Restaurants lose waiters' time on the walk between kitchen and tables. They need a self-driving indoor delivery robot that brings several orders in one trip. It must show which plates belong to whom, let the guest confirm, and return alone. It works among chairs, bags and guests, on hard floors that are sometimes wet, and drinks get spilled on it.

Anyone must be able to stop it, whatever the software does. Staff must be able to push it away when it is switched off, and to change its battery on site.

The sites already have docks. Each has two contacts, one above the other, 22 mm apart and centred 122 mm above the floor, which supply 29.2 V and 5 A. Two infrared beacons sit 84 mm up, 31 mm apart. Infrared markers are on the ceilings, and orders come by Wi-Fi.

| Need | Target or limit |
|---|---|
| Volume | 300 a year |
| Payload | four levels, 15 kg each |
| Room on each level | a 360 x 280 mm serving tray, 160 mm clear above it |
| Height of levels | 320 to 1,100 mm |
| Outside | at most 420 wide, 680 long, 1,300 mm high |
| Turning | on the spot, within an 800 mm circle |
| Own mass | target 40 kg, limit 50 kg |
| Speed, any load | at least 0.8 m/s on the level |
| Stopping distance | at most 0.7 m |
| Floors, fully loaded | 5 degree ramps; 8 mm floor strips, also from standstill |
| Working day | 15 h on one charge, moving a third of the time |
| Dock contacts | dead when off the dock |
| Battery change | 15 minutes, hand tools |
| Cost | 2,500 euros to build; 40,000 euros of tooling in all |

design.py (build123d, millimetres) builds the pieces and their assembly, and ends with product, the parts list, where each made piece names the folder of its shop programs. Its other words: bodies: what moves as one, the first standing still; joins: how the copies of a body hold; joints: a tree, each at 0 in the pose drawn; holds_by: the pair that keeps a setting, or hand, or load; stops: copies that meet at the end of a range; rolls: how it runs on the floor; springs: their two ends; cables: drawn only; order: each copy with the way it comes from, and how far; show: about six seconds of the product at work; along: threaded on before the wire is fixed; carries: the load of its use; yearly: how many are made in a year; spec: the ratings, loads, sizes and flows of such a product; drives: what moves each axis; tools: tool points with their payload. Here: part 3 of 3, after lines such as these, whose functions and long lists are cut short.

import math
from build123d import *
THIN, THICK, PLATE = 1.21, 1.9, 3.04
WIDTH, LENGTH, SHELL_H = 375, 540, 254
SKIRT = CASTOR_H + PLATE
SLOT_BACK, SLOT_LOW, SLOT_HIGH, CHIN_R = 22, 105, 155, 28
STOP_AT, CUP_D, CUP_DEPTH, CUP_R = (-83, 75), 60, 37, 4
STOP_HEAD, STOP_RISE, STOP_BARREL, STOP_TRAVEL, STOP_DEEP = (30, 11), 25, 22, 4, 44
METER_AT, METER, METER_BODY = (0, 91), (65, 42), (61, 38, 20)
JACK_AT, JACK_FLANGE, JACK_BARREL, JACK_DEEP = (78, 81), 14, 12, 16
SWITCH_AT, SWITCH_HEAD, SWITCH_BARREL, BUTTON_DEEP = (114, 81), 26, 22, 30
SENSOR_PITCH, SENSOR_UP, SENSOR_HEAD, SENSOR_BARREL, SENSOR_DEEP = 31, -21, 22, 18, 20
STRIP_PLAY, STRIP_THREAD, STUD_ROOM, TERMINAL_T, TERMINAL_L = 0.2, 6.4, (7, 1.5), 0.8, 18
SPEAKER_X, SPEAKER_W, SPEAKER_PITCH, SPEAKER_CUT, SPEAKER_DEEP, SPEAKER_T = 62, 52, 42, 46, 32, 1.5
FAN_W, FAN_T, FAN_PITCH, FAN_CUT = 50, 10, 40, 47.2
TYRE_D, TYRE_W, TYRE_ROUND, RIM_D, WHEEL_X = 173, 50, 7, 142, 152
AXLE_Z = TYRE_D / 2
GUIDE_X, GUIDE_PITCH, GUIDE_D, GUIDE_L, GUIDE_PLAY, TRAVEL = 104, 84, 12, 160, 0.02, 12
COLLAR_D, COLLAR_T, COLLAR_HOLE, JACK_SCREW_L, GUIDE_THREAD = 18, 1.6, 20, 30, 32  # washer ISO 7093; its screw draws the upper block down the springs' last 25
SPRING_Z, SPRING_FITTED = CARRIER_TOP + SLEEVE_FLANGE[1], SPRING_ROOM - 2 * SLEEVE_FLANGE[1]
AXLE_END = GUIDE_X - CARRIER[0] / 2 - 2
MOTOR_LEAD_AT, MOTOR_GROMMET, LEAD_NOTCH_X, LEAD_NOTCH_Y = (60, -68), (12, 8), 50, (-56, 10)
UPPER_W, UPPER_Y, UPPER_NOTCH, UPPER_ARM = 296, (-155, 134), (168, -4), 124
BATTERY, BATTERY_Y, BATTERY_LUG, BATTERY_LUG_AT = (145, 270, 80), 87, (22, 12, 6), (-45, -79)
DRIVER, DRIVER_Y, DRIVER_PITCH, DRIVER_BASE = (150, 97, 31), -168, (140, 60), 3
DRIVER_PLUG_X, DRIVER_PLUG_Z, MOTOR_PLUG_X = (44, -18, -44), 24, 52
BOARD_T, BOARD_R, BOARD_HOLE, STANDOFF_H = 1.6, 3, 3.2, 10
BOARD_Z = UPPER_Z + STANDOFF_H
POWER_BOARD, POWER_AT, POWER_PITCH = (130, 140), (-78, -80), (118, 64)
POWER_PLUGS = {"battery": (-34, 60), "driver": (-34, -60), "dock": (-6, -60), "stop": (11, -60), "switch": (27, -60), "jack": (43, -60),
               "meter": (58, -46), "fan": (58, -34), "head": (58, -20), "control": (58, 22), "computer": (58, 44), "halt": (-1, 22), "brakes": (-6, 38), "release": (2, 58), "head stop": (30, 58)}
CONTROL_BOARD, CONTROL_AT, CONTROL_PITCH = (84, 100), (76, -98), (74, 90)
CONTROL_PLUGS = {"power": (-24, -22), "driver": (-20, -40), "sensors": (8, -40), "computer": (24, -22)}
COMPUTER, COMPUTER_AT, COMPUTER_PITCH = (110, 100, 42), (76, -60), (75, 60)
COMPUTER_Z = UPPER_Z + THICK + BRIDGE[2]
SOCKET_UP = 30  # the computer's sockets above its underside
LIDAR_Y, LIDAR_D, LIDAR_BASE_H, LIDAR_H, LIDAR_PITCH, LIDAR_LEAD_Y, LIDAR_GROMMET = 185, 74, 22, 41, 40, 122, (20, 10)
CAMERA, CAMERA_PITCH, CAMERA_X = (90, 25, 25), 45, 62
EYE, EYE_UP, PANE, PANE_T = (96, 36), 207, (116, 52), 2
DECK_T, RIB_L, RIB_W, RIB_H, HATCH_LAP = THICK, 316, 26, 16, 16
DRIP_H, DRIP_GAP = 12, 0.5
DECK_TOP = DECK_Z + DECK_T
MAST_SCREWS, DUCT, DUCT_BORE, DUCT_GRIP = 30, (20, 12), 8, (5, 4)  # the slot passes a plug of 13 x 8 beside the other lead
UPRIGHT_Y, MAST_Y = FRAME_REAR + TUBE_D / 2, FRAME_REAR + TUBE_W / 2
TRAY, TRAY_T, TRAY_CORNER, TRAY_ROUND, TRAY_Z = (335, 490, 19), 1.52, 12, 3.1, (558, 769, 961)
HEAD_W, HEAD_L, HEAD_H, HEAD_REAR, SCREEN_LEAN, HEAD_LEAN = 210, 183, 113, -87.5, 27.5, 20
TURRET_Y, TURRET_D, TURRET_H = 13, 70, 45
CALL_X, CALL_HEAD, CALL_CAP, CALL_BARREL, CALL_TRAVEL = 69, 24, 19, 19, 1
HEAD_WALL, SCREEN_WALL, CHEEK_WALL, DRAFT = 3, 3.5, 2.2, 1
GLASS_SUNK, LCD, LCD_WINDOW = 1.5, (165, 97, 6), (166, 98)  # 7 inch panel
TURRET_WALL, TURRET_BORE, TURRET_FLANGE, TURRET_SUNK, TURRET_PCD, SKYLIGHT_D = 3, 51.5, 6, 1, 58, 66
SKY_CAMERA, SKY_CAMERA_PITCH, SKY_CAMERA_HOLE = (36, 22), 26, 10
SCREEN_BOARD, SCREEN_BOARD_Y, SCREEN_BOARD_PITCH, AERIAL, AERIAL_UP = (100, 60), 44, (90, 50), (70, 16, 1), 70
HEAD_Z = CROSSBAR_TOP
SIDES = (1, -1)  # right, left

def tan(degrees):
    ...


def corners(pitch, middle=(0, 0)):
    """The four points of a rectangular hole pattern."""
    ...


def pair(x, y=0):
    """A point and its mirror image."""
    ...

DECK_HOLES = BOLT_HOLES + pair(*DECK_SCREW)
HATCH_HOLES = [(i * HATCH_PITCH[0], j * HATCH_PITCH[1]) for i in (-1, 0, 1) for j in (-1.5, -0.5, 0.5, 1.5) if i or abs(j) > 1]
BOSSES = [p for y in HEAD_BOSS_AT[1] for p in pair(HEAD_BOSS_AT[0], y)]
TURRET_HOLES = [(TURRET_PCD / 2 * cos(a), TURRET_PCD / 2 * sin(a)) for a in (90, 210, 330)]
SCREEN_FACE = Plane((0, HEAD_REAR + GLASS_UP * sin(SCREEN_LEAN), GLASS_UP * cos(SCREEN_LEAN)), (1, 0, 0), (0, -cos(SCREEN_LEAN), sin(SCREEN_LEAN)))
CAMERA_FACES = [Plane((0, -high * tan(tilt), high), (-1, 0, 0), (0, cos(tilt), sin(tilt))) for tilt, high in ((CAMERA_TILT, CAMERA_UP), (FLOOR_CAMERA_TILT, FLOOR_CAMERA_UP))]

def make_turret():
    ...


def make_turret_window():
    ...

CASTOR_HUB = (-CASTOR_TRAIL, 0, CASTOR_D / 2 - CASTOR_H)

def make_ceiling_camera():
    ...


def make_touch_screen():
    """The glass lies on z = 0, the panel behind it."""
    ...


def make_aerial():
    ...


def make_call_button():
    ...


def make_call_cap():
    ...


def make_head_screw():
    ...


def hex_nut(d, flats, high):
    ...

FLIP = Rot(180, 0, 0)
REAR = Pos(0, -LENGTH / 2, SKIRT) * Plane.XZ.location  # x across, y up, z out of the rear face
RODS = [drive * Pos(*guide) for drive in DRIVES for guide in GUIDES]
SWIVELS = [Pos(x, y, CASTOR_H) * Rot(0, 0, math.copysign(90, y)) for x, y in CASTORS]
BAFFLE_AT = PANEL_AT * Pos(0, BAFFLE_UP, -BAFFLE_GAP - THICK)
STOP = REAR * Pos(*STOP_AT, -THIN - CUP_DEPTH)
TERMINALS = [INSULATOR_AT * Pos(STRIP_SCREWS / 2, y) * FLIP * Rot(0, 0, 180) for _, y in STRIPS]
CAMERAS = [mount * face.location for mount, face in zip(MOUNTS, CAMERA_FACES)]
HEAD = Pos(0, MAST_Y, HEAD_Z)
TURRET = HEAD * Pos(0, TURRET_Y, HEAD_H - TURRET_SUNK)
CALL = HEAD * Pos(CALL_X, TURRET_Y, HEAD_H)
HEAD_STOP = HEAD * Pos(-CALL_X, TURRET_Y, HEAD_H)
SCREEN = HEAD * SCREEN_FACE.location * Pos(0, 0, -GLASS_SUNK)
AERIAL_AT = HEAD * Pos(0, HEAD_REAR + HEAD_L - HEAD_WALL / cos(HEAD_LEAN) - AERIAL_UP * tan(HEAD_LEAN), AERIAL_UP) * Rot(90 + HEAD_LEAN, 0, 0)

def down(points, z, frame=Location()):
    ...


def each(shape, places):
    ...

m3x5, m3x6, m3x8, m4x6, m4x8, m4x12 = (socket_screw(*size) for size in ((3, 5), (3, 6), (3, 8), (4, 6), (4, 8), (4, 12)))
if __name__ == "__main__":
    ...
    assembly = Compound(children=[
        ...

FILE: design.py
        *each(make_head_screw(), down(BOSSES, 0, HEAD)),  # Head screw
        SCREEN * make_touch_screen(),  # Touch screen-1
        AERIAL_AT * make_aerial(),  # Aerial-1
        TURRET * Pos(0, 0, TURRET_SUNK) * make_ceiling_camera(),  # Ceiling camera-1
        TURRET * make_turret(),  # Turret-1
        *each(m3x8, down(TURRET_HOLES + pair(SKY_CAMERA_PITCH / 2), TURRET_SUNK - HEAD_WALL, TURRET)),  # Turret screw
        TURRET * Pos(0, 0, TURRET_H + TURRET_SUNK - PANE_T) * make_turret_window(),  # Turret window-1
        CALL * make_call_button(),  # Call button-1
        CALL * make_call_cap(),  # Call cap-1
        CALL * Pos(0, 0, -HEAD_WALL) * FLIP * hex_nut(CALL_BARREL, 22, 3),  # Call button nut-1
    ])


# ---------------------------------------------------------------- Harness

PLUG_Z = BOARD_Z + BOARD_T + 8
POWER = {name: Vector(POWER_AT[0] + x, POWER_AT[1] + y, PLUG_Z) for name, (x, y) in POWER_PLUGS.items()}
CONTROL = {name: Vector(CONTROL_AT[0] + x, CONTROL_AT[1] + y, PLUG_Z) for name, (x, y) in CONTROL_PLUGS.items()}
PORT_Z = COMPUTER_Z + SOCKET_UP
REAR_PORTS, FRONT_PORTS = ([Vector(COMPUTER_AT[0] + 18 * k, COMPUTER_AT[1] + side * (COMPUTER[1] / 2 + 4), PORT_Z) for k in range(-2, 3)] for side in (-1, 1))
HEAD_PORTS = [Vector(13 * k - 32.5, MAST_Y + SCREEN_BOARD_Y - 20, HEAD_Z + STANDOFF_H + BOARD_T + 8) for k in range(6)]
DRIVER_PORTS = [Vector(x, DRIVER_Y + 12 - DRIVER[1] / 2, SKIRT + DRIVER[2] + 8) for x in DRIVER_PLUG_X]
MOTOR_PORTS = [Vector(x, DRIVER_Y + DRIVER[1] / 2 + 5, SKIRT + DRIVER[2]) for x, _ in pair(MOTOR_PLUG_X)]
BATTERY_PORT = Vector(BATTERY_LUG_AT[0], BATTERY_Y + BATTERY_LUG_AT[1], SKIRT + BATTERY[2] + BATTERY_LUG[2])
LIDAR_LEAD_Z = 196  # the battery slides out under it
POLES = ((Vector(-3.6, 0, 0), "black"), (Vector(3.6, 0, 0), "red"))


def spot(place, x=0, y=0, z=0):
    return (place * Pos(x, y, z)).position


def level(point, z):
    return Vector(point.X, point.Y, z)


def over(start, end, z, *via):
    """Up from one plug, along at a height, and down onto the other."""
    return [start, level(start, z), *[Vector(x, y, z) for x, y in via], level(end, z), end]


def from_rear(at, deep, plug, z):
    """From the back of a fitting in the rear wall to a plug on a board."""
    return [spot(REAR, *at, -deep), *over(spot(REAR, *at, -deep - 14), plug, z)]


def lead(d, colour, route, moving=None):
    """A cable along straight runs, with bends of 3.2 diameters; its first bend may ride on a moving body."""
    points = [Vector(p) for p in route]
    ways = [(b - a).normalized() for a, b in zip(points, points[1:])]
    stations = [(points[0], ways[0])]
    for corner, before, after in zip(points[1:], ways, ways[1:]):
        setback = 3.2 * d * tan(before.get_angle(after) / 2)
        stations += [(corner - before * setback, before), (corner + after * setback, after)]
    stations.append((points[-1], ways[-1]))
    through = [[moving if moving and k < 3 else "frame", [round(v, 2) for v in p], [round(v, 4) for v in way]] for k, (p, way) in enumerate(stations)]
    return {"d": d, "finish": f"{colour} rubber", "through": through}


def motor_lead(side, carrier):
    x, y, plug_z = side * MOTOR_LEAD_AT[0], MOTOR_LEAD_AT[1], SKIRT + DRIVER_PLUG_Z
    slack = (x, y, AXLE_Z - 22)
    return lead(7, "black", [(side * AXLE_END, 0, AXLE_Z), (x, 0, AXLE_Z), slack, (x, y, plug_z), (side * MOTOR_PLUG_X, DRIVER_Y + DRIVER[1] / 2 + 10, plug_z)], carrier)


def strip_lead(terminal, colour, riser_y, pole):
    end, turn = spot(terminal, TERMINAL_L, 0, 2.5), spot(terminal, TERMINAL_L + 11.5, 0, 2.5)
    return lead(3.5, colour, [end, turn, *over(Vector(turn.X, riser_y, turn.Z), POWER["dock"] + pole, PLUG_Z + 38 - pole.X)])


def sensor_lead(x, plug, z):
    end, turn = (spot(REAR, x, SENSOR_UP, -SENSOR_DEEP - more) for more in (0, 11))
    return lead(3, "grey", [end, turn, level(turn, z), *over(Vector(plug.X, UPPER_Y[0] - 15, z), plug, PLUG_Z + 32)])


def brake_lead(side, port):
    """Over the upper plate's rear edge to a motor's plug, where it joins the two brake cores of that motor's lead."""
    edge = Vector(side * 2 - 22, UPPER_Y[0] - 12, 170)
    return lead(2.5, "orange", [*over(POWER["brakes"] + (side * 2, 0, 0), edge, PLUG_Z + 37), level(port, edge.Z), port])


def post_lead(d, colour, start, x, z, port, y=0, rise=40):
    return lead(d, colour, [*start, level(start[-1], z), *over(Vector(x, MAST_Y + y, z), port, HEAD_Z + rise)])


# ---------------------------------------------------------------- Product

def many(name, count, first=1):
    return [f"{name}-{k}" for k in range(first, first + count)]


def one(*names):
    return [name if name[-1].isdigit() or name[0] == "@" else f"{name}-1" for name in names]


def put(copies, way=None, travel=30):
    return {"put": one(copies) if isinstance(copies, str) else copies, **({"from": list(way), "travel": travel} if way else {})}


def tied(copy):
    return {"put": [copy], "in_place": "tied"}

def group(name, *steps):
    return {"group": name, "steps": list(steps)}


def joined(how, *pairs):
    """Each pair is (copies, the one piece that takes them)."""
    return [[copy, *one(host), how] for copies, host in pairs for copy in (one(copies) if isinstance(copies, str) else copies)]


def made(name, material, finish):
    return {name: {"folder": name.lower().replace(" ", "_"), "material": material, "finish": finish}}


def bought(name, sold_as, finish=None, material=None, grams=None, threads=None, **more):
    entry = {"bought": sold_as, "finish": finish, "material": material, "grams": grams, "threads": threads, **more}
    return {name: {key: value for key, value in entry.items() if value is not None}}


def thread(d, z0, z1, points=((0, 0),), male=False, pitch=None):
    pitch = pitch or {3: 0.5, 4: 0.7, 5: 0.8, 6: 1}.get(d, 1)
    return [{"male": male, "d": d, "pitch": pitch, "from": [x, y, z0], "to": [x, y, z1]} for x, y in points]


ABOVE, BELOW, AHEAD, BEHIND, RIGHT, LEFT = (0, 0, 1), (0, 0, -1), (0, 1, 0), (0, -1, 0), (1, 0, 0), (-1, 0, 0)
WHITE, BLACK, STEEL, MILD, ALUMINIUM = "#f1f2f3 paint", "#2b2b2c paint", "steel DC01", "mild steel S235", "aluminium 6061-T6"
HUB = "hub servo motor 173 x 50, 24 V, 6 N m rated, 18 N m peak, 4096-count encoder, spring-applied brake 5 N m with 82 ohm coil, IP65"
CASTOR = "swivel castor, top plate 84 x 62, 63 x 25 polyurethane, 102 high, 50 kg"
LIDAR = "laser scanner 360 degrees, 25 m, 5 V 2 W, with brushless spindle motor"
E_STOP = "low-profile latching emergency stop, 22 mm mounting, head 30 x 11, two break contacts 36 V 5 A"
JACK = "DC barrel socket, panel 5.5 x 2.5, M12, square flange, 36 V 5 A"
SWITCH = "panel push button 22 mm, latching, 36 V 5 A"
CALL_BUTTON = "panel push button 19 mm, momentary, two make contacts 36 V 3 A, lit green 12 V"
SENSOR = "infrared docking sensor M18 x 1, 5 V 0.1 W"
HANDS = ("right", "left")
CASTOR_NAMES = [f"{end} {hand}" for end in ("front", "rear") for hand in HANDS]
HUB_FIXED, HUB_TURNING = ("Hub axle", "Hub stator", "Hub windings", "Hub encoder", "Hub brake"), ("Hub magnets", "Hub back iron", "Hub lining", "Hub drum", "Hub cover", "Tyre")
SCREEN_WAY = tuple(SCREEN_FACE.z_dir)

PIECES = [
    made("Floor plate", MILD, BLACK), made("Wheel guard", STEEL, BLACK), made("Dock box", STEEL, BLACK),
    made("End block", ALUMINIUM, "aluminium"), made("Wheel carrier", ALUMINIUM, "aluminium"), made("Axle cap", ALUMINIUM, "aluminium"),
    made("Spring", "spring steel", "blackened steel"), made("Spring guide", "acetal (POM)", "white plastic"), made("Inner post", ALUMINIUM, "aluminium"),
    *[made(name, "aluminium 5052-H32", "aluminium") for name in ("Mudguard", "Upper plate", "Battery cover", "Computer bracket")],
    *[made(name, "galvanised steel DX51D", "zinc steel") for name in ("Camera mount", "Floor camera mount")],
    *[made(name, "foam", "black foam") for name in ("Battery pad", "Vent seal", "Hatch gasket")], made("Deck gasket", "foam", "white foam"),  # closed-cell EPDM, self-adhesive on one side
    *[made(name, "FR4", "green plastic") for name in ("Power board", "Control board")],
    *[made(name, STEEL, WHITE) for name in ("Right wall", "Left wall", "Rear wall", "Slot floor", "Slot roof", "Battery door", "Stop cup", "Panel seat", "Vent panel", "Deck", "Hatch seat", "Hatch")],
    made("Speaker plate", STEEL, BLACK), made("Insulator", "acetal (POM)", "black plastic"), made("Charging strip", "copper", "copper"),
    made("Camera window", "acrylic", "#1c1c20 plastic"), made("Turret window", "acrylic", "#1c1c20 plastic"),  # a dark grade that passes infrared
    *[made(name, MILD, WHITE) for name in ("Right upright", "Left upright", "Right arch", "Left arch", "Frame corner", "Foot rail", "Frame bush", "Crossbar", "Rear post", "Post foot")],
    *[made(name, "aluminium 5052-H32", WHITE) for name in ("Tray", "Tray support", "Head base")],
    made("Head shell", "ABS", "#f1f2f3 plastic"), made("Turret", ALUMINIUM, WHITE),
    bought("Hub axle", HUB, "steel", "steel C45", 120), bought("Hub stator", HUB, "dark grey steel", "electrical steel M400-50A", 1000),
    bought("Hub windings", HUB, "copper", "copper", 620), bought("Hub encoder", HUB, "green plastic", "FR4", 15),
    bought("Hub brake", HUB, "zinc steel", "mild steel S235", 290), bought("Hub lining", HUB, "#5a4a3c plastic", "phenolic laminate", 10),
    bought("Hub inner ring", HUB, "steel", "bearing steel 100Cr6", 14), bought("Hub outer ring", HUB, "steel", "bearing steel 100Cr6", 26),
    bought("Hub magnets", HUB, "nickel", "neodymium magnets", 190), bought("Hub back iron", HUB, "steel", MILD, 290), bought("Hub drum", HUB, BLACK, "aluminium A380", 400),
    bought("Hub cover", HUB, BLACK, "aluminium A380", 200), bought("Tyre", HUB, "#242426 rubber", "rubber", 495),
    bought("Castor plate", CASTOR, "#18181a paint", "zinc steel", 130), bought("Castor fork", CASTOR, "#18181a paint", "zinc steel", 160), bought("Castor wheel", CASTOR, "#242426 rubber", "polyurethane", 70),
    bought("Guide rod", "linear shaft 12 g6 x 160, hardened and ground, tapped M6 x 32 at both ends", "chrome", "hardened shaft steel", 130, thread(6, 0, GUIDE_THREAD) + thread(6, GUIDE_L, GUIDE_L - GUIDE_THREAD)),
    bought("Guide collar", "large washer M6, ISO 7093, 18 x 1.6", "zinc steel", "zinc steel", 2.8),
    bought("Guide bush", "linear ball bush 12 x 21 x 57, long, 657 N", "ground steel", "bearing steel", 80),
    bought("Bumper", "urethane shaft bumper 12 x 18 x 6, Shore A 90", "#c8902c rubber", "TPU", 1),
    bought("Motor driver", "two-channel hub servo driver 24 V, 15 A rated and 30 A peak a channel, CAN, wired stop input, brake output", "dark grey paint", "aluminium", 450),
    bought("Battery", "LiFePO4 battery pack 25.6 V 25 Ah, 50 A, with protection board and thermistor", "#2a62c9 plastic", "cells in ABS", 6000),
    bought("Computer", "navigation computer 12 V 15 W, finned aluminium case", "dark grey paint", "aluminium", 480, thread(4, 0, 8, corners(COMPUTER_PITCH))),
    bought("Lidar base", LIDAR, "black plastic", "ABS", 110, thread(3, 0, 7, corners((LIDAR_PITCH, LIDAR_PITCH)))), bought("Lidar head", LIDAR, "black plastic", "PC", 80),
    bought("Depth camera", "3D depth camera 90 x 25 x 25, field 87 x 58 degrees, USB 5 V 2 W", "dark grey paint", "aluminium", 75, thread(3, 0, 7, pair(CAMERA_PITCH / 2))),
    bought("Ceiling camera", "infrared ceiling camera, cased, USB 5 V 1 W", "black plastic", "ABS", 35, thread(3, 0, 7, pair(SKY_CAMERA_PITCH / 2))),
    bought("Touch screen", "touch display 7 inch, 1024 x 600, with cover glass 200 x 107, 12 V 3 W", "#0b0b0d plastic", "glass", 230),
    bought("Screen board", "Android display module with Wi-Fi, 12 V 3 W", "green plastic", "FR4", 55), bought("Aerial", "self-adhesive Wi-Fi antenna 70 x 16", "black plastic", "PET", 2),
    bought("Speaker", "voice loudspeaker 52 mm for rear mounting, 4 ohm, 5 W", "blackened steel", "zinc steel", 105), bought("Fan", "axial fan 50 x 50 x 10, 12 V 1.2 W, 18 m3/h", "black plastic", "PBT-GF30", 24),
    bought("Stop body", E_STOP, "black plastic", "PA6", 14, thread(STOP_BARREL, -13, 0, male=True, pitch=1.5)), bought("Stop head", E_STOP, "#b8343a plastic", "PA6", 9),
    bought("Stop nut", E_STOP, "grey plastic", "PA6", 4, thread(STOP_BARREL, 0, 5, pitch=1.5)), bought("Stop contacts", E_STOP, "grey plastic", "PA6", 28),
    bought("Battery meter", "snap-in LCD battery meter 65 x 42, 8 to 70 V, 0.1 W", "#3a3a3c plastic", "ABS", 25),
    bought("Charge jack", JACK, "#dfe1e3 plastic", "PA6", 4, thread(JACK_BARREL, -JACK_DEEP, 0, male=True)), bought("Jack nut", JACK, "nickel", "brass", 1.4, thread(JACK_BARREL, 0, 3)),
    bought("Power button", SWITCH, "#eceeef plastic", "PA6", 20, thread(SWITCH_BARREL, -16, 0, male=True)), bought("Power button nut", SWITCH, "nickel", "brass", 5, thread(SWITCH_BARREL, 0, 3)),
    bought("Call button", CALL_BUTTON, "#eceeef plastic", "PA6", 14, thread(CALL_BARREL, -16, 0, male=True)), bought("Call cap", CALL_BUTTON, "#2f9a3c plastic", "PC", 1),
    bought("Call button nut", CALL_BUTTON, "nickel", "brass", 4, thread(CALL_BARREL, 0, 3)),
    bought("Dock sensor", SENSOR, "#d9dcde plastic", "ABS", 12, thread(SENSOR_BARREL, -SENSOR_DEEP, 0, male=True)), bought("Sensor nut", SENSOR, "nickel", "brass", 6, thread(SENSOR_BARREL, 0, 4)),
    bought("Ring terminal", "closed-barrel crimp lug M4 for 2.5 mm2, 27 A", "tin", "copper, tinned", 0.8), bought("Strip spacer", "brass round spacer M4 x 6, plain, outside 7", "brass", "brass", 1.2),
    bought("Cable tie", "nylon tie 2.5 wide, 80 N, closed round a bundle of 7.4", "white plastic", "PA6", 0.2),
    bought("Motor grommet", "split push-in cable grommet, hole 12, bore 8, for 3 mm sheet", "black rubber", "rubber", 1, flexible=True),
    bought("Lidar grommet", "split push-in cable grommet, hole 20, bore 10, for 1.2 mm sheet", "black rubber", "rubber", 1.9, flexible=True),
    *[bought(name, f"split oval cable grommet, slot 20 x 12, bore 8, for a {grip} mm wall", "black rubber", "rubber", 2, flexible=True) for name, grip in zip(("Post grommet", "Head grommet"), DUCT_GRIP)],
    bought("Insulator stud", "weld stud M4 x 16, ISO 13918 PT, steel 4.8", "copper plated steel", MILD, 1.4, thread(4, 1, 16, male=True)),
    bought("Mount stud", "weld stud M4 x 10, ISO 13918 PT, steel 4.8", "copper plated steel", MILD, 0.9, thread(4, 1, 10, male=True)),
    bought("Support nut", "blind rivet nut M4, flat head, sheet 0.5-3, steel", "zinc steel", "zinc steel", 1.3, thread(4, -5, -10)),
    bought("Tray stud", "STUD M4x12", WHITE), bought("Head insert", "INSERT M3x6"),
    bought("Mount nut", "locking flange nut M4, flange 10", "zinc steel", "zinc steel", 1.5, thread(4, 0, 4.6)),
    bought("Panel screw", "ISO7380 M3x5", "blackened steel"), bought("Hatch screw", "ISO7380 M3x6", WHITE),
    *[bought(name, standard, "stainless steel") for name, standard in (("Door screw", "ISO7380 M3x6"), ("Deck screw", "ISO7380 M4x8"), ("Support screw", "ISO7380 M4x16"), ("Frame bolt", "ISO4762 M5x35"),
                                                                       ("Head bolt", "ISO4762 M5x35"), ("Deck ring", "ISO7089 M6"))],
    *[bought(name, standard) for standard, names in {
        "CLINCH M3": ["Hatch nut", "Panel nut", "Door nut"], "CLINCH M4": ["Skirt nut", "Deck nut", "Dock box nut", "Cover nut", "Bracket nut"],
        "CLINCH M5": ["Guard nut", "Frame nut", "Head nut"], "CLINCH M6": ["Castor nut"],
        "STANDOFF M3x10": ["Board standoff", "Head standoff"], "STANDOFF M3x6": ["Seat standoff"], "ISO7089 M4": ["Strip washer"],
        "ISO10511 M3": ["Speaker nut"], "ISO10511 M4": ["Insulator nut", "Tray nut", "Fan nut"], "ISO4762 M5x20": ["Cap screw"],
        "ISO7380 M3x8": ["Turret screw", "Speaker screw"], "ISO10642 M3x8": ["Head screw"],
        "ISO7380 M3x6": ["Board screw", "Driver screw", "Speaker plate screw", "Lidar screw", "Camera screw", "Post foot screw", "Screen board screw"],
        "ISO7380 M4x6": ["Dock box screw", "Computer screw", "Bracket screw", "Mudguard screw"],
        "ISO7380 M4x8": ["Skirt screw"], "ISO7380 M4x10": ["Cover screw"], "ISO7380 M4x12": ["Strip screw"], "ISO7380 M4x18": ["Fan screw"],
        "ISO7380 M5x10": ["Guard screw", "Block screw"], "ISO7380 M5x12": ["Post screw"], "ISO7380 M6x10": ["Castor screw"], "ISO7380 M6x12": ["Guide screw"], "ISO7380 M6x30": ["Collar screw"],
    }.items() for name in names],
]


def hub_parts(k, names, bearing_ring):
    return [f"{name}-{k + 1}" for name in names] + many(bearing_ring, 2, 2 * k + 1)


def drive_steps(k):
    """One hub wheel, clamped in its carrier on the bench and lowered onto its guides."""
    name, outboard = f"{HANDS[k]} drive", (RIGHT, LEFT)[k]
    return [group(name, put(f"Wheel carrier-{k + 1}"), put(many("Guide bush", 2, 2 * k + 1), BELOW, 65),
                  put(hub_parts(k, HUB_FIXED, "Hub inner ring") + hub_parts(k, HUB_TURNING, "Hub outer ring"), outboard, 50),
                  put(f"Axle cap-{k + 1}", BELOW, 15), put(many("Cap screw", 4, 4 * k + 1), BELOW, 22)),
            put(f"@{name}", ABOVE, 220)]


def ear_screws(support):
    return [put(f"Support screw-{2 * support - 1}", LEFT), put(f"Support screw-{2 * support}", RIGHT)]


def tray_steps(k):
    """The tray takes its rear support along, passes over the front one and slides home."""
    return [put(f"Tray support-{k + 3}", ABOVE, 40), *ear_screws(k + 3),
            group(f"tray {k}", put(f"Tray-{k}"), put(many("Tray stud", 2, 2 * k - 1), ABOVE), put(f"Tray support-{k}", BELOW), put(many("Tray nut", 2, 2 * k - 1), BELOW)),
            {"put": [f"@tray {k}"], "path": [[0, 120, 0], [0, 0, 30], [0, 450, 0]]}, *ear_screws(k)]


def wall_steps(k):
    name = f"{HANDS[k].title()} wall"
    return [group(name, put(name), put([f"Skirt nut-{k + 1}", f"Skirt nut-{k + 3}"], ABOVE), put([f"Frame nut-{k + 1 + 2 * n}" for n in range(3)], BELOW)), put(f"@{name}", (RIGHT, LEFT)[k], 50)]


def camera_steps(k, mount):
    """The camera comes down behind the front ledge and moves forward under it, onto its studs."""
    way = CAMERA_FACES[k].z_dir
    return [group(f"camera {k + 1}", put(mount), put(f"Depth camera-{k + 1}", tuple(way)), put(many("Camera screw", 2, 2 * k + 1), tuple(-way), 10)),
            {"put": [f"@camera {k + 1}"], "path": [[0, 0, 12], [0, -40, 0], [0, 0, 110]]}, put(many("Mount nut", 2, 2 * k + 1), ABOVE)]


def side_frame_steps(k):
    hand = HANDS[k].title()
    return group(f"{HANDS[k]} frame", put(f"Frame corner-{k + 1}"), put(f"{hand} upright", BELOW), put(f"{hand} arch", AHEAD),
                 put(f"Foot rail-{k + 1}", BELOW, 50), put([f"Frame bush-{2 * n + k + 1}" for n in range(3)], ABOVE, 40))


product = {
    "name": "Restaurant delivery robot",
    "yearly": 300,
    "pieces": {name: entry for piece in PIECES for name, entry in piece.items()},
    "bodies": {
        "frame": ["Floor plate-1"],
        **{f"{hand} carrier": [f"Wheel carrier-{k + 1}", f"Axle cap-{k + 1}", *many("Cap screw", 4, 4 * k + 1), *many("Guide bush", 2, 2 * k + 1), *many("Spring guide", 2, 2 * k + 1),
                               *many("Bumper", 2, 2 * k + 5), *hub_parts(k, HUB_FIXED, "Hub inner ring")] for k, hand in enumerate(HANDS)},
        **{f"{hand} wheel": hub_parts(k, HUB_TURNING, "Hub outer ring") for k, hand in enumerate(HANDS)},
        **{f"{name} fork": [f"Castor fork-{k}"] for k, name in enumerate(CASTOR_NAMES, 1)},
        **{f"{name} roller": [f"Castor wheel-{k}"] for k, name in enumerate(CASTOR_NAMES, 1)},
        "lidar head": ["Lidar head-1"],
        "stop head": ["Stop head-1"],
        "head stop": ["Stop head-2"],
        "call cap": ["Call cap-1"],
    },
    # Screws in tapped holes, clinch nuts and rivet nuts go in with medium thread lock, none on ABS; the axle caps' with 3.5 N m
    "joins": [
        *joined("press", (many("Castor nut", 16) + many("Guard nut", 8) + many("Dock box nut", 4), "Floor plate"),
                (many("Board standoff", 10) + many("Bracket nut", 4), "Upper plate"), (many("Seat standoff", 4) + many("Panel nut", 4), "Panel seat"), (many("Cover nut", 4), "Battery cover"),
                (["Skirt nut-1", "Skirt nut-3", "Frame nut-1", "Frame nut-3", "Frame nut-5"], "Right wall"), (["Skirt nut-2", "Skirt nut-4", "Frame nut-2", "Frame nut-4", "Frame nut-6"], "Left wall"),
                (many("Skirt nut", 2, 5) + many("Door nut", 4), "Slot floor"), (many("Deck nut", 2), "Rear wall"), (many("Hatch nut", len(HATCH_HOLES)), "Hatch seat"), (many("Head standoff", 4) + many("Head nut", 2), "Head base"), (many("Head insert", 4), "Head shell"),
                *[(many("Tray stud", 2, 2 * k - 1), f"Tray-{k}") for k in (1, 2, 3)]),
        # rivet nuts are upset inside the tube after coating; their bulge is not drawn
        *joined("crimp", *[([f"Support nut-{2 * n + k + first}" for n in range(3)], f"{hand.title()} {member}")
                           for k, hand in enumerate(HANDS) for member, first in (("upright", 1), ("arch", 7))]),
        # shell: TIG stitches, its notches filled and all ground flush outside and along the ledges; seats spot welded, the hatch's with its lap sealed before coating; studs by capacitor discharge
        *joined("weld", *[(one("Right wall", "Left wall"), wall) for wall in ("Rear wall", "Slot floor", "Slot roof")], ("Slot floor", "Slot roof"),
                (one("Stop cup", "Panel seat") + many("Insulator stud", 2), "Rear wall"), (many("Mount stud", 4), "Slot roof"), ("Hatch seat", "Deck")),
        # upper frame: TIG all round, ground flush; the post's foot is fused in and dressed flat
        *[seam for k, hand in enumerate(HANDS) for seam in joined(
            "weld", ([f"Frame corner-{k + 1}", f"Foot rail-{k + 1}", "Crossbar-1"], f"{hand.title()} upright"), ([f"Frame corner-{k + 1}", f"Foot rail-{k + 1}"], f"{hand.title()} arch"),
            ([f"Frame bush-{2 * n + k + 1}" for n in range(3)], f"Foot rail-{k + 1}"))],
        *joined("weld", (one("Crossbar", "Post foot"), "Rear post"), (many("Frame bush", 2, 7), "Crossbar")),
        # screen and windows on double-sided tape, aerial and foam on their own backing; the tape has no thickness here
        *joined("glue", (one("Touch screen", "Aerial"), "Head shell"), ("Turret window", "Turret"), (many("Camera window", 2), "Slot roof"), (many("Battery pad", 2), "Battery cover"),
                ("Vent seal", "Speaker plate"), ("Hatch gasket", "Hatch seat"), *[("Deck gasket", wall) for wall in ("Right wall", "Left wall", "Rear wall", "Slot roof")]),
        *joined("snap", ("Battery meter", "Rear wall")),
    ],
    # It steers by the difference of its wheels' speeds, which is no joint of its own
    "joints": [
        # the springs press each wheel down, and the floor sets its height
        *[{"name": f"{hand} suspension", "type": "slide", "on": "frame", "moves": f"{hand} carrier", "at": [side * GUIDE_X, 0, AXLE_Z], "axis": [0, 0, 1], "range": [-TRAVEL, TRAVEL], "holds_by": "load"}
          for hand, side in zip(HANDS, SIDES)],
        *[{"name": f"{hand} wheel", "type": "hinge", "on": f"{hand} carrier", "moves": f"{hand} wheel", "at": [side * WHEEL_X, 0, AXLE_Z], "axis": [-1, 0, 0]} for hand, side in zip(HANDS, SIDES)],
        *[{"name": f"{name} swivel", "type": "hinge", "on": "frame", "moves": f"{name} fork", "at": list(spot(place)), "axis": [0, 0, 1]} for name, place in zip(CASTOR_NAMES, SWIVELS)],
        *[{"name": f"{name} roller", "type": "hinge", "on": f"{name} fork", "moves": f"{name} roller", "at": list(spot(place, *CASTOR_HUB)), "axis": [-1, 0, 0]} for name, place in zip(CASTOR_NAMES, SWIVELS)],
        {"name": "lidar", "type": "hinge", "on": "frame", "moves": "lidar head", "at": [0, LIDAR_Y, SKIRT + SLOT_LOW + LIDAR_BASE_H], "axis": [0, 0, 1]},
        {"name": "stop button", "type": "slide", "on": "frame", "moves": "stop head", "at": list(spot(STOP, z=STOP_RISE)), "axis": [0, 1, 0], "range": [0, STOP_TRAVEL]},
        {"name": "head stop button", "type": "slide", "on": "frame", "moves": "head stop", "at": list(spot(HEAD_STOP, z=STOP_RISE)), "axis": [0, 0, -1], "range": [0, STOP_TRAVEL]},
        {"name": "call button", "type": "slide", "on": "frame", "moves": "call cap", "at": list(spot(CALL)), "axis": [0, 0, -1], "range": [0, CALL_TRAVEL]},
    ],
    "stops": [{"joint": f"{hand} suspension", "at": at, "between": meeting} for k, hand in enumerate(HANDS) for at, meeting in (
        (-TRAVEL, [f"Axle cap-{k + 1}", f"Bumper-{2 * k + 1}"]), (TRAVEL, [f"Bumper-{2 * k + 5}", f"Spring guide-{2 * k + 5}"]))],
    "springs": [{"copy": f"Spring-{k + 1}", "from": ["frame", list(spot(rod, z=SPRING_Z + SPRING_FITTED))], "to": [f"{HANDS[k // 2]} carrier", list(spot(rod, z=SPRING_Z))]} for k, rod in enumerate(RODS)],
    "rolls": {"along": [0, 1, 0], "wheels": [[f"{hand} wheel", f"Tyre-{k}"] for k, hand in enumerate(HANDS, 1)] + [[f"{name} roller", f"Castor wheel-{k}"] for k, name in enumerate(CASTOR_NAMES, 1)]},
    # Each tyre bears 152 N and pulls 69 N at the rated torque; fully loaded, a slope of 5 degrees takes 55 N of it.
    # It cruises at 1 m/s at most and takes floor strips at 0.5 m/s; the driver's ramps are 1.2 m/s2 at most, under the 1.4 that lifts the empty robot's castors.
    # The castors carry the payload, so the control board sets speed and ramp by the mass that the motors' current shows and by the slope: over 30 kg of payload 0.85 m/s and 0.75 m/s2,
    # on slopes 0.3 m/s and 0.25 m/s2. A stop on the level then asks a friction of 0.3 at most; fully loaded, 5 degrees ask 0.45, which is a dry floor.
    # Each wheel's brake holds 5 N m; fully loaded on 5 degrees it needs 3.8
    "drives": [*[{"joint": f"{hand} wheel", "by": [f"Hub stator-{k}", f"Hub magnets-{k}"], "rated": 6, "peak": 18, "speed": 960, "brake": True} for k, hand in enumerate(HANDS, 1)],
               {"joint": "lidar", "by": ["Lidar base-1", "Lidar head-1"], "rated": 0.004, "peak": 0.01, "speed": 3600, "brake": False}],
    "tools": [{"on": "Hatch-1", "at": [0, 0, DECK_TOP], "payload_kg": 15}, *[{"on": f"Tray-{k}", "at": [0, 0, z + TRAY_T], "payload_kg": 15} for k, z in enumerate(TRAY_Z, 1)]],
    "carries": [{"on": on, "newtons": 147} for on in (["Deck-1", "Hatch-1"], ["Tray-1"], ["Tray-2"], ["Tray-3"])],
    # Rails, all from the power board, whose sockets all differ, as do the control board's:
    #   battery 25.6 V, fused 30 A, the driver limited to 25 A: motor relay, then the two-channel driver, whose two leads carry phases (18 A peak), encoder, thermistor and brake of each hub wheel
    #   standing 25.6 V, fused 5 A, 1 mA with the robot off: the stop timer, the brake release (fused 1.1 A) and, through both stop buttons, the coils of the motor and brake relays
    #   switched 25.6 V, from that through the power button: both converters, the battery meter and the rear stop button's first contact
    #   brakes 25.6 V, 0.3 A each: through the brake relay, from the driver's brake output while the relay is up, and from the green button while it is down
    #   12 V, 3 A: computer (by USB the lidar and both 3D cameras, by its amplifier the speakers), fan, and the screen board (touch screen, ceiling camera, green button, aerial)
    #   5 V, 1 A: control board (inertial sensor, both dock sensors, CAN to the driver, serial link to the computer)
    #   charge 29.2 V, also with the robot off: 5 A from the strips, fused 7.5 A, or 4 A from the jack, fused 5 A; each through its own diode, so that both are dead off the charger
    # The driver's stop input and the timer are fed through the power button, the rear stop button's first contact and the control board's output, in series.
    # Its second contact and both of the head's stop button lie in series in the feed of the relays' coils, so that either button drops both relays at once; the control board reads that line and opens its output.
    # If the power button or the control board's output opens, the driver ramps both wheels down in 1.2 s at most and sets the brakes; after 1.5 s the timer drops the motor and brake relays, whatever the software does.
    # No phase is ever shorted. If a stop button drops the relays or the battery itself cuts out, the springs set the brakes at once, with 5 N m each: 2.6 m/s2 empty, 2 with 15 kg on the top tray, where 3.9 would tip it.
    # Off or stopped, it rolls freely while the green button is held. The converters shut down at 23.6 V, which leaves a flat battery enough for that.
    # The control board closes the relay only onto a precharged driver, and refuses to start if the driver's supply shows a welded contact.
    # It reads both charge inlets on one line, 0.55 V on the dock and 2.6 V with a charger in the jack; over 1.8 V it keeps its output off, so that the robot cannot drive away on the cord.
    "cables": [
        *[lead(4.5, colour, over(BATTERY_PORT - pole, POWER["battery"] + pole, PLUG_Z + 30 - pole.X)) for pole, colour in POLES],
        *[lead(4.5, colour, over(POWER["driver"] + pole, DRIVER_PORTS[2] + pole, PLUG_Z + 26 + pole.X)) for pole, colour in POLES],
        lead(2.5, "yellow", over(POWER["halt"], DRIVER_PORTS[1], PLUG_Z + 31)),
        *[brake_lead(side, port) for side, port in zip(SIDES, MOTOR_PORTS)],
        motor_lead(1, "right carrier"), motor_lead(-1, "left carrier"),
        strip_lead(TERMINALS[0], "black", -228, Vector(-2.5, 0, 0)), strip_lead(TERMINALS[1], "red", -222, Vector(2.5, 0, 0)),
        lead(4, "yellow", from_rear(STOP_AT, THIN + CUP_DEPTH + STOP_DEEP, POWER["stop"], PLUG_Z + 16)),
        lead(3.5, "red", from_rear(SWITCH_AT, BUTTON_DEEP, POWER["switch"], PLUG_Z + 13)),
        lead(3.5, "red", from_rear(JACK_AT, JACK_DEEP, POWER["jack"], PLUG_Z + 20)),
        *[lead(1.6, colour, from_rear((METER_AT[0] + side * 1.25, METER_AT[1]), METER_BODY[2], POWER["meter"] - (0, side * 1.25, 0), PLUG_Z + 25 - side * 1.25)) for side, colour in zip(SIDES, ("red", "black"))],
        lead(2.5, "red", [spot(BAFFLE_AT, 12, -23, -FAN_T), spot(BAFFLE_AT, 12, -23, -50), level(POWER["fan"], spot(BAFFLE_AT, y=-23).Z), POWER["fan"]]),
        lead(4, "red", [POWER["computer"], level(POWER["computer"], PORT_Z), FRONT_PORTS[0] + (-30, 16, 0), FRONT_PORTS[0] + (0, 16, 0), FRONT_PORTS[0]]),
        lead(4, "grey", over(POWER["control"], CONTROL["power"], PLUG_Z + 15, (0, CONTROL["power"].Y))),
        lead(3, "blue", over(CONTROL["driver"], DRIVER_PORTS[0], PLUG_Z + 32)),
        sensor_lead(-SENSOR_PITCH / 2, CONTROL["sensors"] - (3.75, 0, 0), 150), sensor_lead(SENSOR_PITCH / 2, CONTROL["sensors"] + (3.75, 0, 0), 156),
        lead(3, "grey", [CONTROL["computer"], level(CONTROL["computer"], PLUG_Z + 14), level(REAR_PORTS[4], PLUG_Z + 14) + (0, -31, 0), REAR_PORTS[4] + (0, -31, 0), REAR_PORTS[4]]),
        *[lead(2.5, "white", [port, port + (0, -50, 0), spot(BAFFLE_AT, x, 0, -SPEAKER_DEEP - 25), spot(BAFFLE_AT, x, 0, -SPEAKER_DEEP)]) for port, x in zip(REAR_PORTS[1:], (-SPEAKER_X, SPEAKER_X))],
        lead(4, "black", [FRONT_PORTS[1], FRONT_PORTS[1] + (0, 15, 0), level(FRONT_PORTS[1], LIDAR_LEAD_Z) + (0, 15, 0), level(FRONT_PORTS[1], LIDAR_LEAD_Z) + (0, 56, 0), (0, LIDAR_LEAD_Y - 32, LIDAR_LEAD_Z),
                          (0, LIDAR_LEAD_Y, LIDAR_LEAD_Z), (0, LIDAR_LEAD_Y, 224), (0, LIDAR_Y - LIDAR_D / 2, 224)]),
        lead(4, "black", [FRONT_PORTS[2], FRONT_PORTS[2] + (0, 66, 0), spot(CAMERAS[0], z=-60), spot(CAMERAS[0])]),
        lead(4, "black", [FRONT_PORTS[3], FRONT_PORTS[3] + (0, 66, 0), (CAMERA_X, 170, 300), spot(CAMERAS[1], z=-22), spot(CAMERAS[1])]),
        post_lead(3.4, "red", [POWER["head"]], -2, 326, HEAD_PORTS[0]),
        post_lead(4, "blue", [REAR_PORTS[0], REAR_PORTS[0] + (0, -36, 0)], 1.7, 330, HEAD_PORTS[5]),
        post_lead(2.4, "orange", [POWER["release"]], -0.4, 320, spot(CALL, y=-4, z=-BUTTON_DEEP), y=-2.45, rise=46),
        post_lead(2.4, "yellow", [POWER["head stop"]], -0.4, 336, spot(HEAD_STOP, z=-STOP_DEEP), y=2.45, rise=46),
        lead(2.5, "white", [spot(SCREEN, y=10, z=-LCD[2]), spot(SCREEN, y=10, z=-LCD[2] - 15), level(HEAD_PORTS[2], HEAD_Z + 52), HEAD_PORTS[2]]),
        lead(3, "black", [spot(TURRET, z=TURRET_SUNK), spot(TURRET, z=-30), level(HEAD_PORTS[3], HEAD_Z + 56), HEAD_PORTS[3]]),
        lead(3, "green", over(spot(CALL, z=-BUTTON_DEEP), HEAD_PORTS[4], HEAD_Z + 56)),
        lead(1.2, "black", [spot(AERIAL_AT, z=AERIAL[2]), spot(AERIAL_AT, z=15), level(HEAD_PORTS[1], HEAD_Z + 60), HEAD_PORTS[1]]),
    ],
    "order": [
        put("Floor plate"), put(many("Castor nut", 16) + many("Guard nut", 8) + many("Dock box nut", 4), ABOVE), put(many("Motor grommet", 2), ABOVE),
        *[put([f"Castor {part}-{k}" for part in ("plate", "fork", "wheel")], BELOW) for k in (1, 2, 3, 4)], put(many("Castor screw", 16), BELOW, 15),
        put(many("Wheel guard", 2), BELOW), put(many("Guard screw", 8), BELOW), put("Dock box", BELOW), put(many("Dock box screw", 4), BELOW),
        put(many("End block", 2), ABOVE, 90), put(many("Block screw", 4), BELOW), put(many("Guide rod", 4), ABOVE, 90), put(many("Guide screw", 4), BELOW), put(many("Bumper", 4), ABOVE, 160),
        *drive_steps(0), *drive_steps(1),
        put(many("Spring guide", 4), ABOVE, 80), put(many("Bumper", 4, 5), ABOVE, 80), put(many("Spring", 4), ABOVE, 80), put(many("Spring guide", 4, 5), ABOVE, 50), put(many("End block", 2, 3), ABOVE),
        put(many("Guide collar", 4), ABOVE), put(many("Collar screw", 4), ABOVE, 35), put(many("Mudguard", 2), ABOVE, 100), put(many("Mudguard screw", 4), ABOVE),
        put("Motor driver", ABOVE, 40), put(many("Driver screw", 4), ABOVE), tied("Cable tie-1"), tied("Cable tie-2"),
        put(many("Inner post", 4), ABOVE), put(many("Post screw", 4), BELOW),
        group("upper plate", put("Upper plate"), put(many("Board standoff", 10) + many("Bracket nut", 4), BELOW)), put("@upper plate", ABOVE),
        put(many("Post screw", 4, 5) + many("Block screw", 4, 5), ABOVE),
        put(one("Power board", "Control board"), ABOVE), put(many("Board screw", 10), ABOVE),
        group("computer", put("Computer"), put("Computer bracket", BELOW), put(many("Computer screw", 4), BELOW)), put("@computer", ABOVE, 60), put(many("Bracket screw", 4), ABOVE),
        group("shell",
              put("Rear wall"), put(many("Deck nut", 2), BELOW, 10), put("Stop cup", AHEAD), put(many("Insulator stud", 2), AHEAD),
              group("panel seat", put("Panel seat"), put(many("Seat standoff", 4), BEHIND), put(many("Panel nut", 4), AHEAD)), put("@panel seat", AHEAD, 50),
              *wall_steps(0),
              group("slot roof", put("Slot roof"), put(many("Mount stud", 4), ABOVE)), put("@slot roof", LEFT, 380),
              group("slot floor", put("Slot floor"), put(many("Skirt nut", 2, 5), ABOVE), put(many("Door nut", 4), BEHIND)), put("@slot floor", LEFT, 380),
              *wall_steps(1),
              put(many("Dock sensor", 2), BEHIND), put(many("Sensor nut", 2), AHEAD),
              group("contacts", put("Insulator"), put(many("Charging strip", 2), BEHIND), put(many("Strip spacer", 4), AHEAD),
                    put(many("Ring terminal", 2) + many("Strip washer", 2), AHEAD), put(many("Strip screw", 4), AHEAD)),
              put("@contacts", AHEAD), put(many("Insulator nut", 2), AHEAD),
              put(one("Stop body", "Stop head"), BEHIND, 60), put("Stop nut", AHEAD), put("Stop contacts", AHEAD),
              put(one("Battery meter", "Charge jack", "Power button"), BEHIND, 40), put(one("Jack nut", "Power button nut"), AHEAD, 40),
              group("speakers", put("Speaker plate"), put(many("Speaker", 2) + ["Fan-1"], AHEAD), put(many("Speaker screw", 8) + many("Fan screw", 4), BEHIND),
                    put(many("Speaker nut", 8) + many("Fan nut", 4), AHEAD), put("Vent seal", BEHIND)),
              put("@speakers", AHEAD), put(many("Speaker plate screw", 4), AHEAD),
              put("Lidar grommet", ABOVE, 15), put(one("Lidar base", "Lidar head"), AHEAD, 130), put(many("Lidar screw", 4), BELOW),
              put(many("Camera window", 2), BEHIND), *camera_steps(0, "Camera mount"), *camera_steps(1, "Floor camera mount")),
        put("@shell", ABOVE, 260), put(many("Skirt screw", 6), BELOW, 12),
        group("battery", put("Battery cover"), put(many("Cover nut", 4), ABOVE), put(many("Battery pad", 2), BELOW), put("Battery", BELOW, 90)),
        put("@battery", AHEAD, 350), put(many("Cover screw", 4), BELOW), put("Battery door", AHEAD), put(many("Door screw", 4), AHEAD),
        group("upper frame",
              put("Rear post"), put("Post foot", BELOW), put("Crossbar", ABOVE), put(many("Frame bush", 2, 7), BELOW, 40),
              side_frame_steps(0), put("@right frame", RIGHT), side_frame_steps(1), put("@left frame", LEFT),
              put(many("Support nut", 12)[::2], LEFT), put(many("Support nut", 12)[1::2], RIGHT),
              group("deck", put("Hatch seat"), put(many("Hatch nut", len(HATCH_HOLES)), BELOW), put("Deck", ABOVE)), put("@deck", BELOW), put(many("Post foot screw", 2), BELOW), put("Post grommet", BELOW, 15)),
        put("Deck gasket", ABOVE), put(many("Deck ring", len(DECK_HOLES)), ABOVE), put("@upper frame", ABOVE, 40), put(many("Frame bolt", 6), ABOVE, 45), put(many("Deck screw", 2), ABOVE),
        put("Hatch gasket", ABOVE), put("Hatch", ABOVE), put(many("Hatch screw", len(HATCH_HOLES)), ABOVE), put("Vent panel", BEHIND), put(many("Panel screw", 4), BEHIND),
        group("head base", put("Head base"), put(many("Head standoff", 4), BELOW), put(many("Head nut", 2), ABOVE), put("Screen board", ABOVE), put(many("Screen board screw", 4), ABOVE)),
        put("@head base", ABOVE), put(many("Head bolt", 2), BELOW, 45), put("Head grommet", ABOVE, 15), tied("Cable tie-3"),
        group("head", put("Head shell"), put(many("Head insert", 4), BELOW), put(one("Turret", "Ceiling camera"), ABOVE, 50), put(many("Turret screw", 5), BELOW),
              put(["Stop body-2", "Stop head-2"], ABOVE, 60), put("Stop nut-2", BELOW, 40), put("Stop contacts-2", BELOW, 40),
              put(one("Call button", "Call cap"), ABOVE, 40), put("Call button nut", BELOW, 40), put("Turret window", ABOVE), put("Aerial", tuple(spot(AERIAL_AT, z=1) - spot(AERIAL_AT)), 15), put("Touch screen", SCREEN_WAY)),
        put("@head", ABOVE, 40), put(many("Head screw", 4), BELOW),
        *tray_steps(3), *tray_steps(2), *tray_steps(1),
    ],
    "show": [
        {"move": {"roll": 120, "lidar": 360, "rear right swivel": 180, "rear left swivel": -180}, "seconds": 0.8},
        {"move": {"roll": 700, "lidar": 900}, "seconds": 1.2, "steady": True},
        {"move": {"roll": 900, "lidar": 1080, "right suspension": 10, "left suspension": 10}, "seconds": 0.4, "steady": True},
        {"move": {"roll": 1000, "lidar": 1350, "right suspension": 0, "left suspension": 0}, "seconds": 0.6},
        {"move": {"lidar": 1530, "call button": CALL_TRAVEL}, "seconds": 0.4},
        {"move": {"lidar": 1620, "call button": 0}, "seconds": 0.2},
        {"move": {"roll": 880, "lidar": 1980, "front right swivel": 180, "front left swivel": -180, "rear right swivel": 0, "rear left swivel": 0}, "seconds": 0.8},
        {"move": {"roll": 0, "lidar": 2700}, "seconds": 1.6},
    ],
    "spec": {"size": [WIDTH, LENGTH / 2 + DRIP_GAP + DECK_T - MAST_Y - HEAD_REAR, HEAD_Z + HEAD_H + TURRET_H], "grams": 44300, "volts": 25.6, "watts": 39, "run_hours": 15},
}
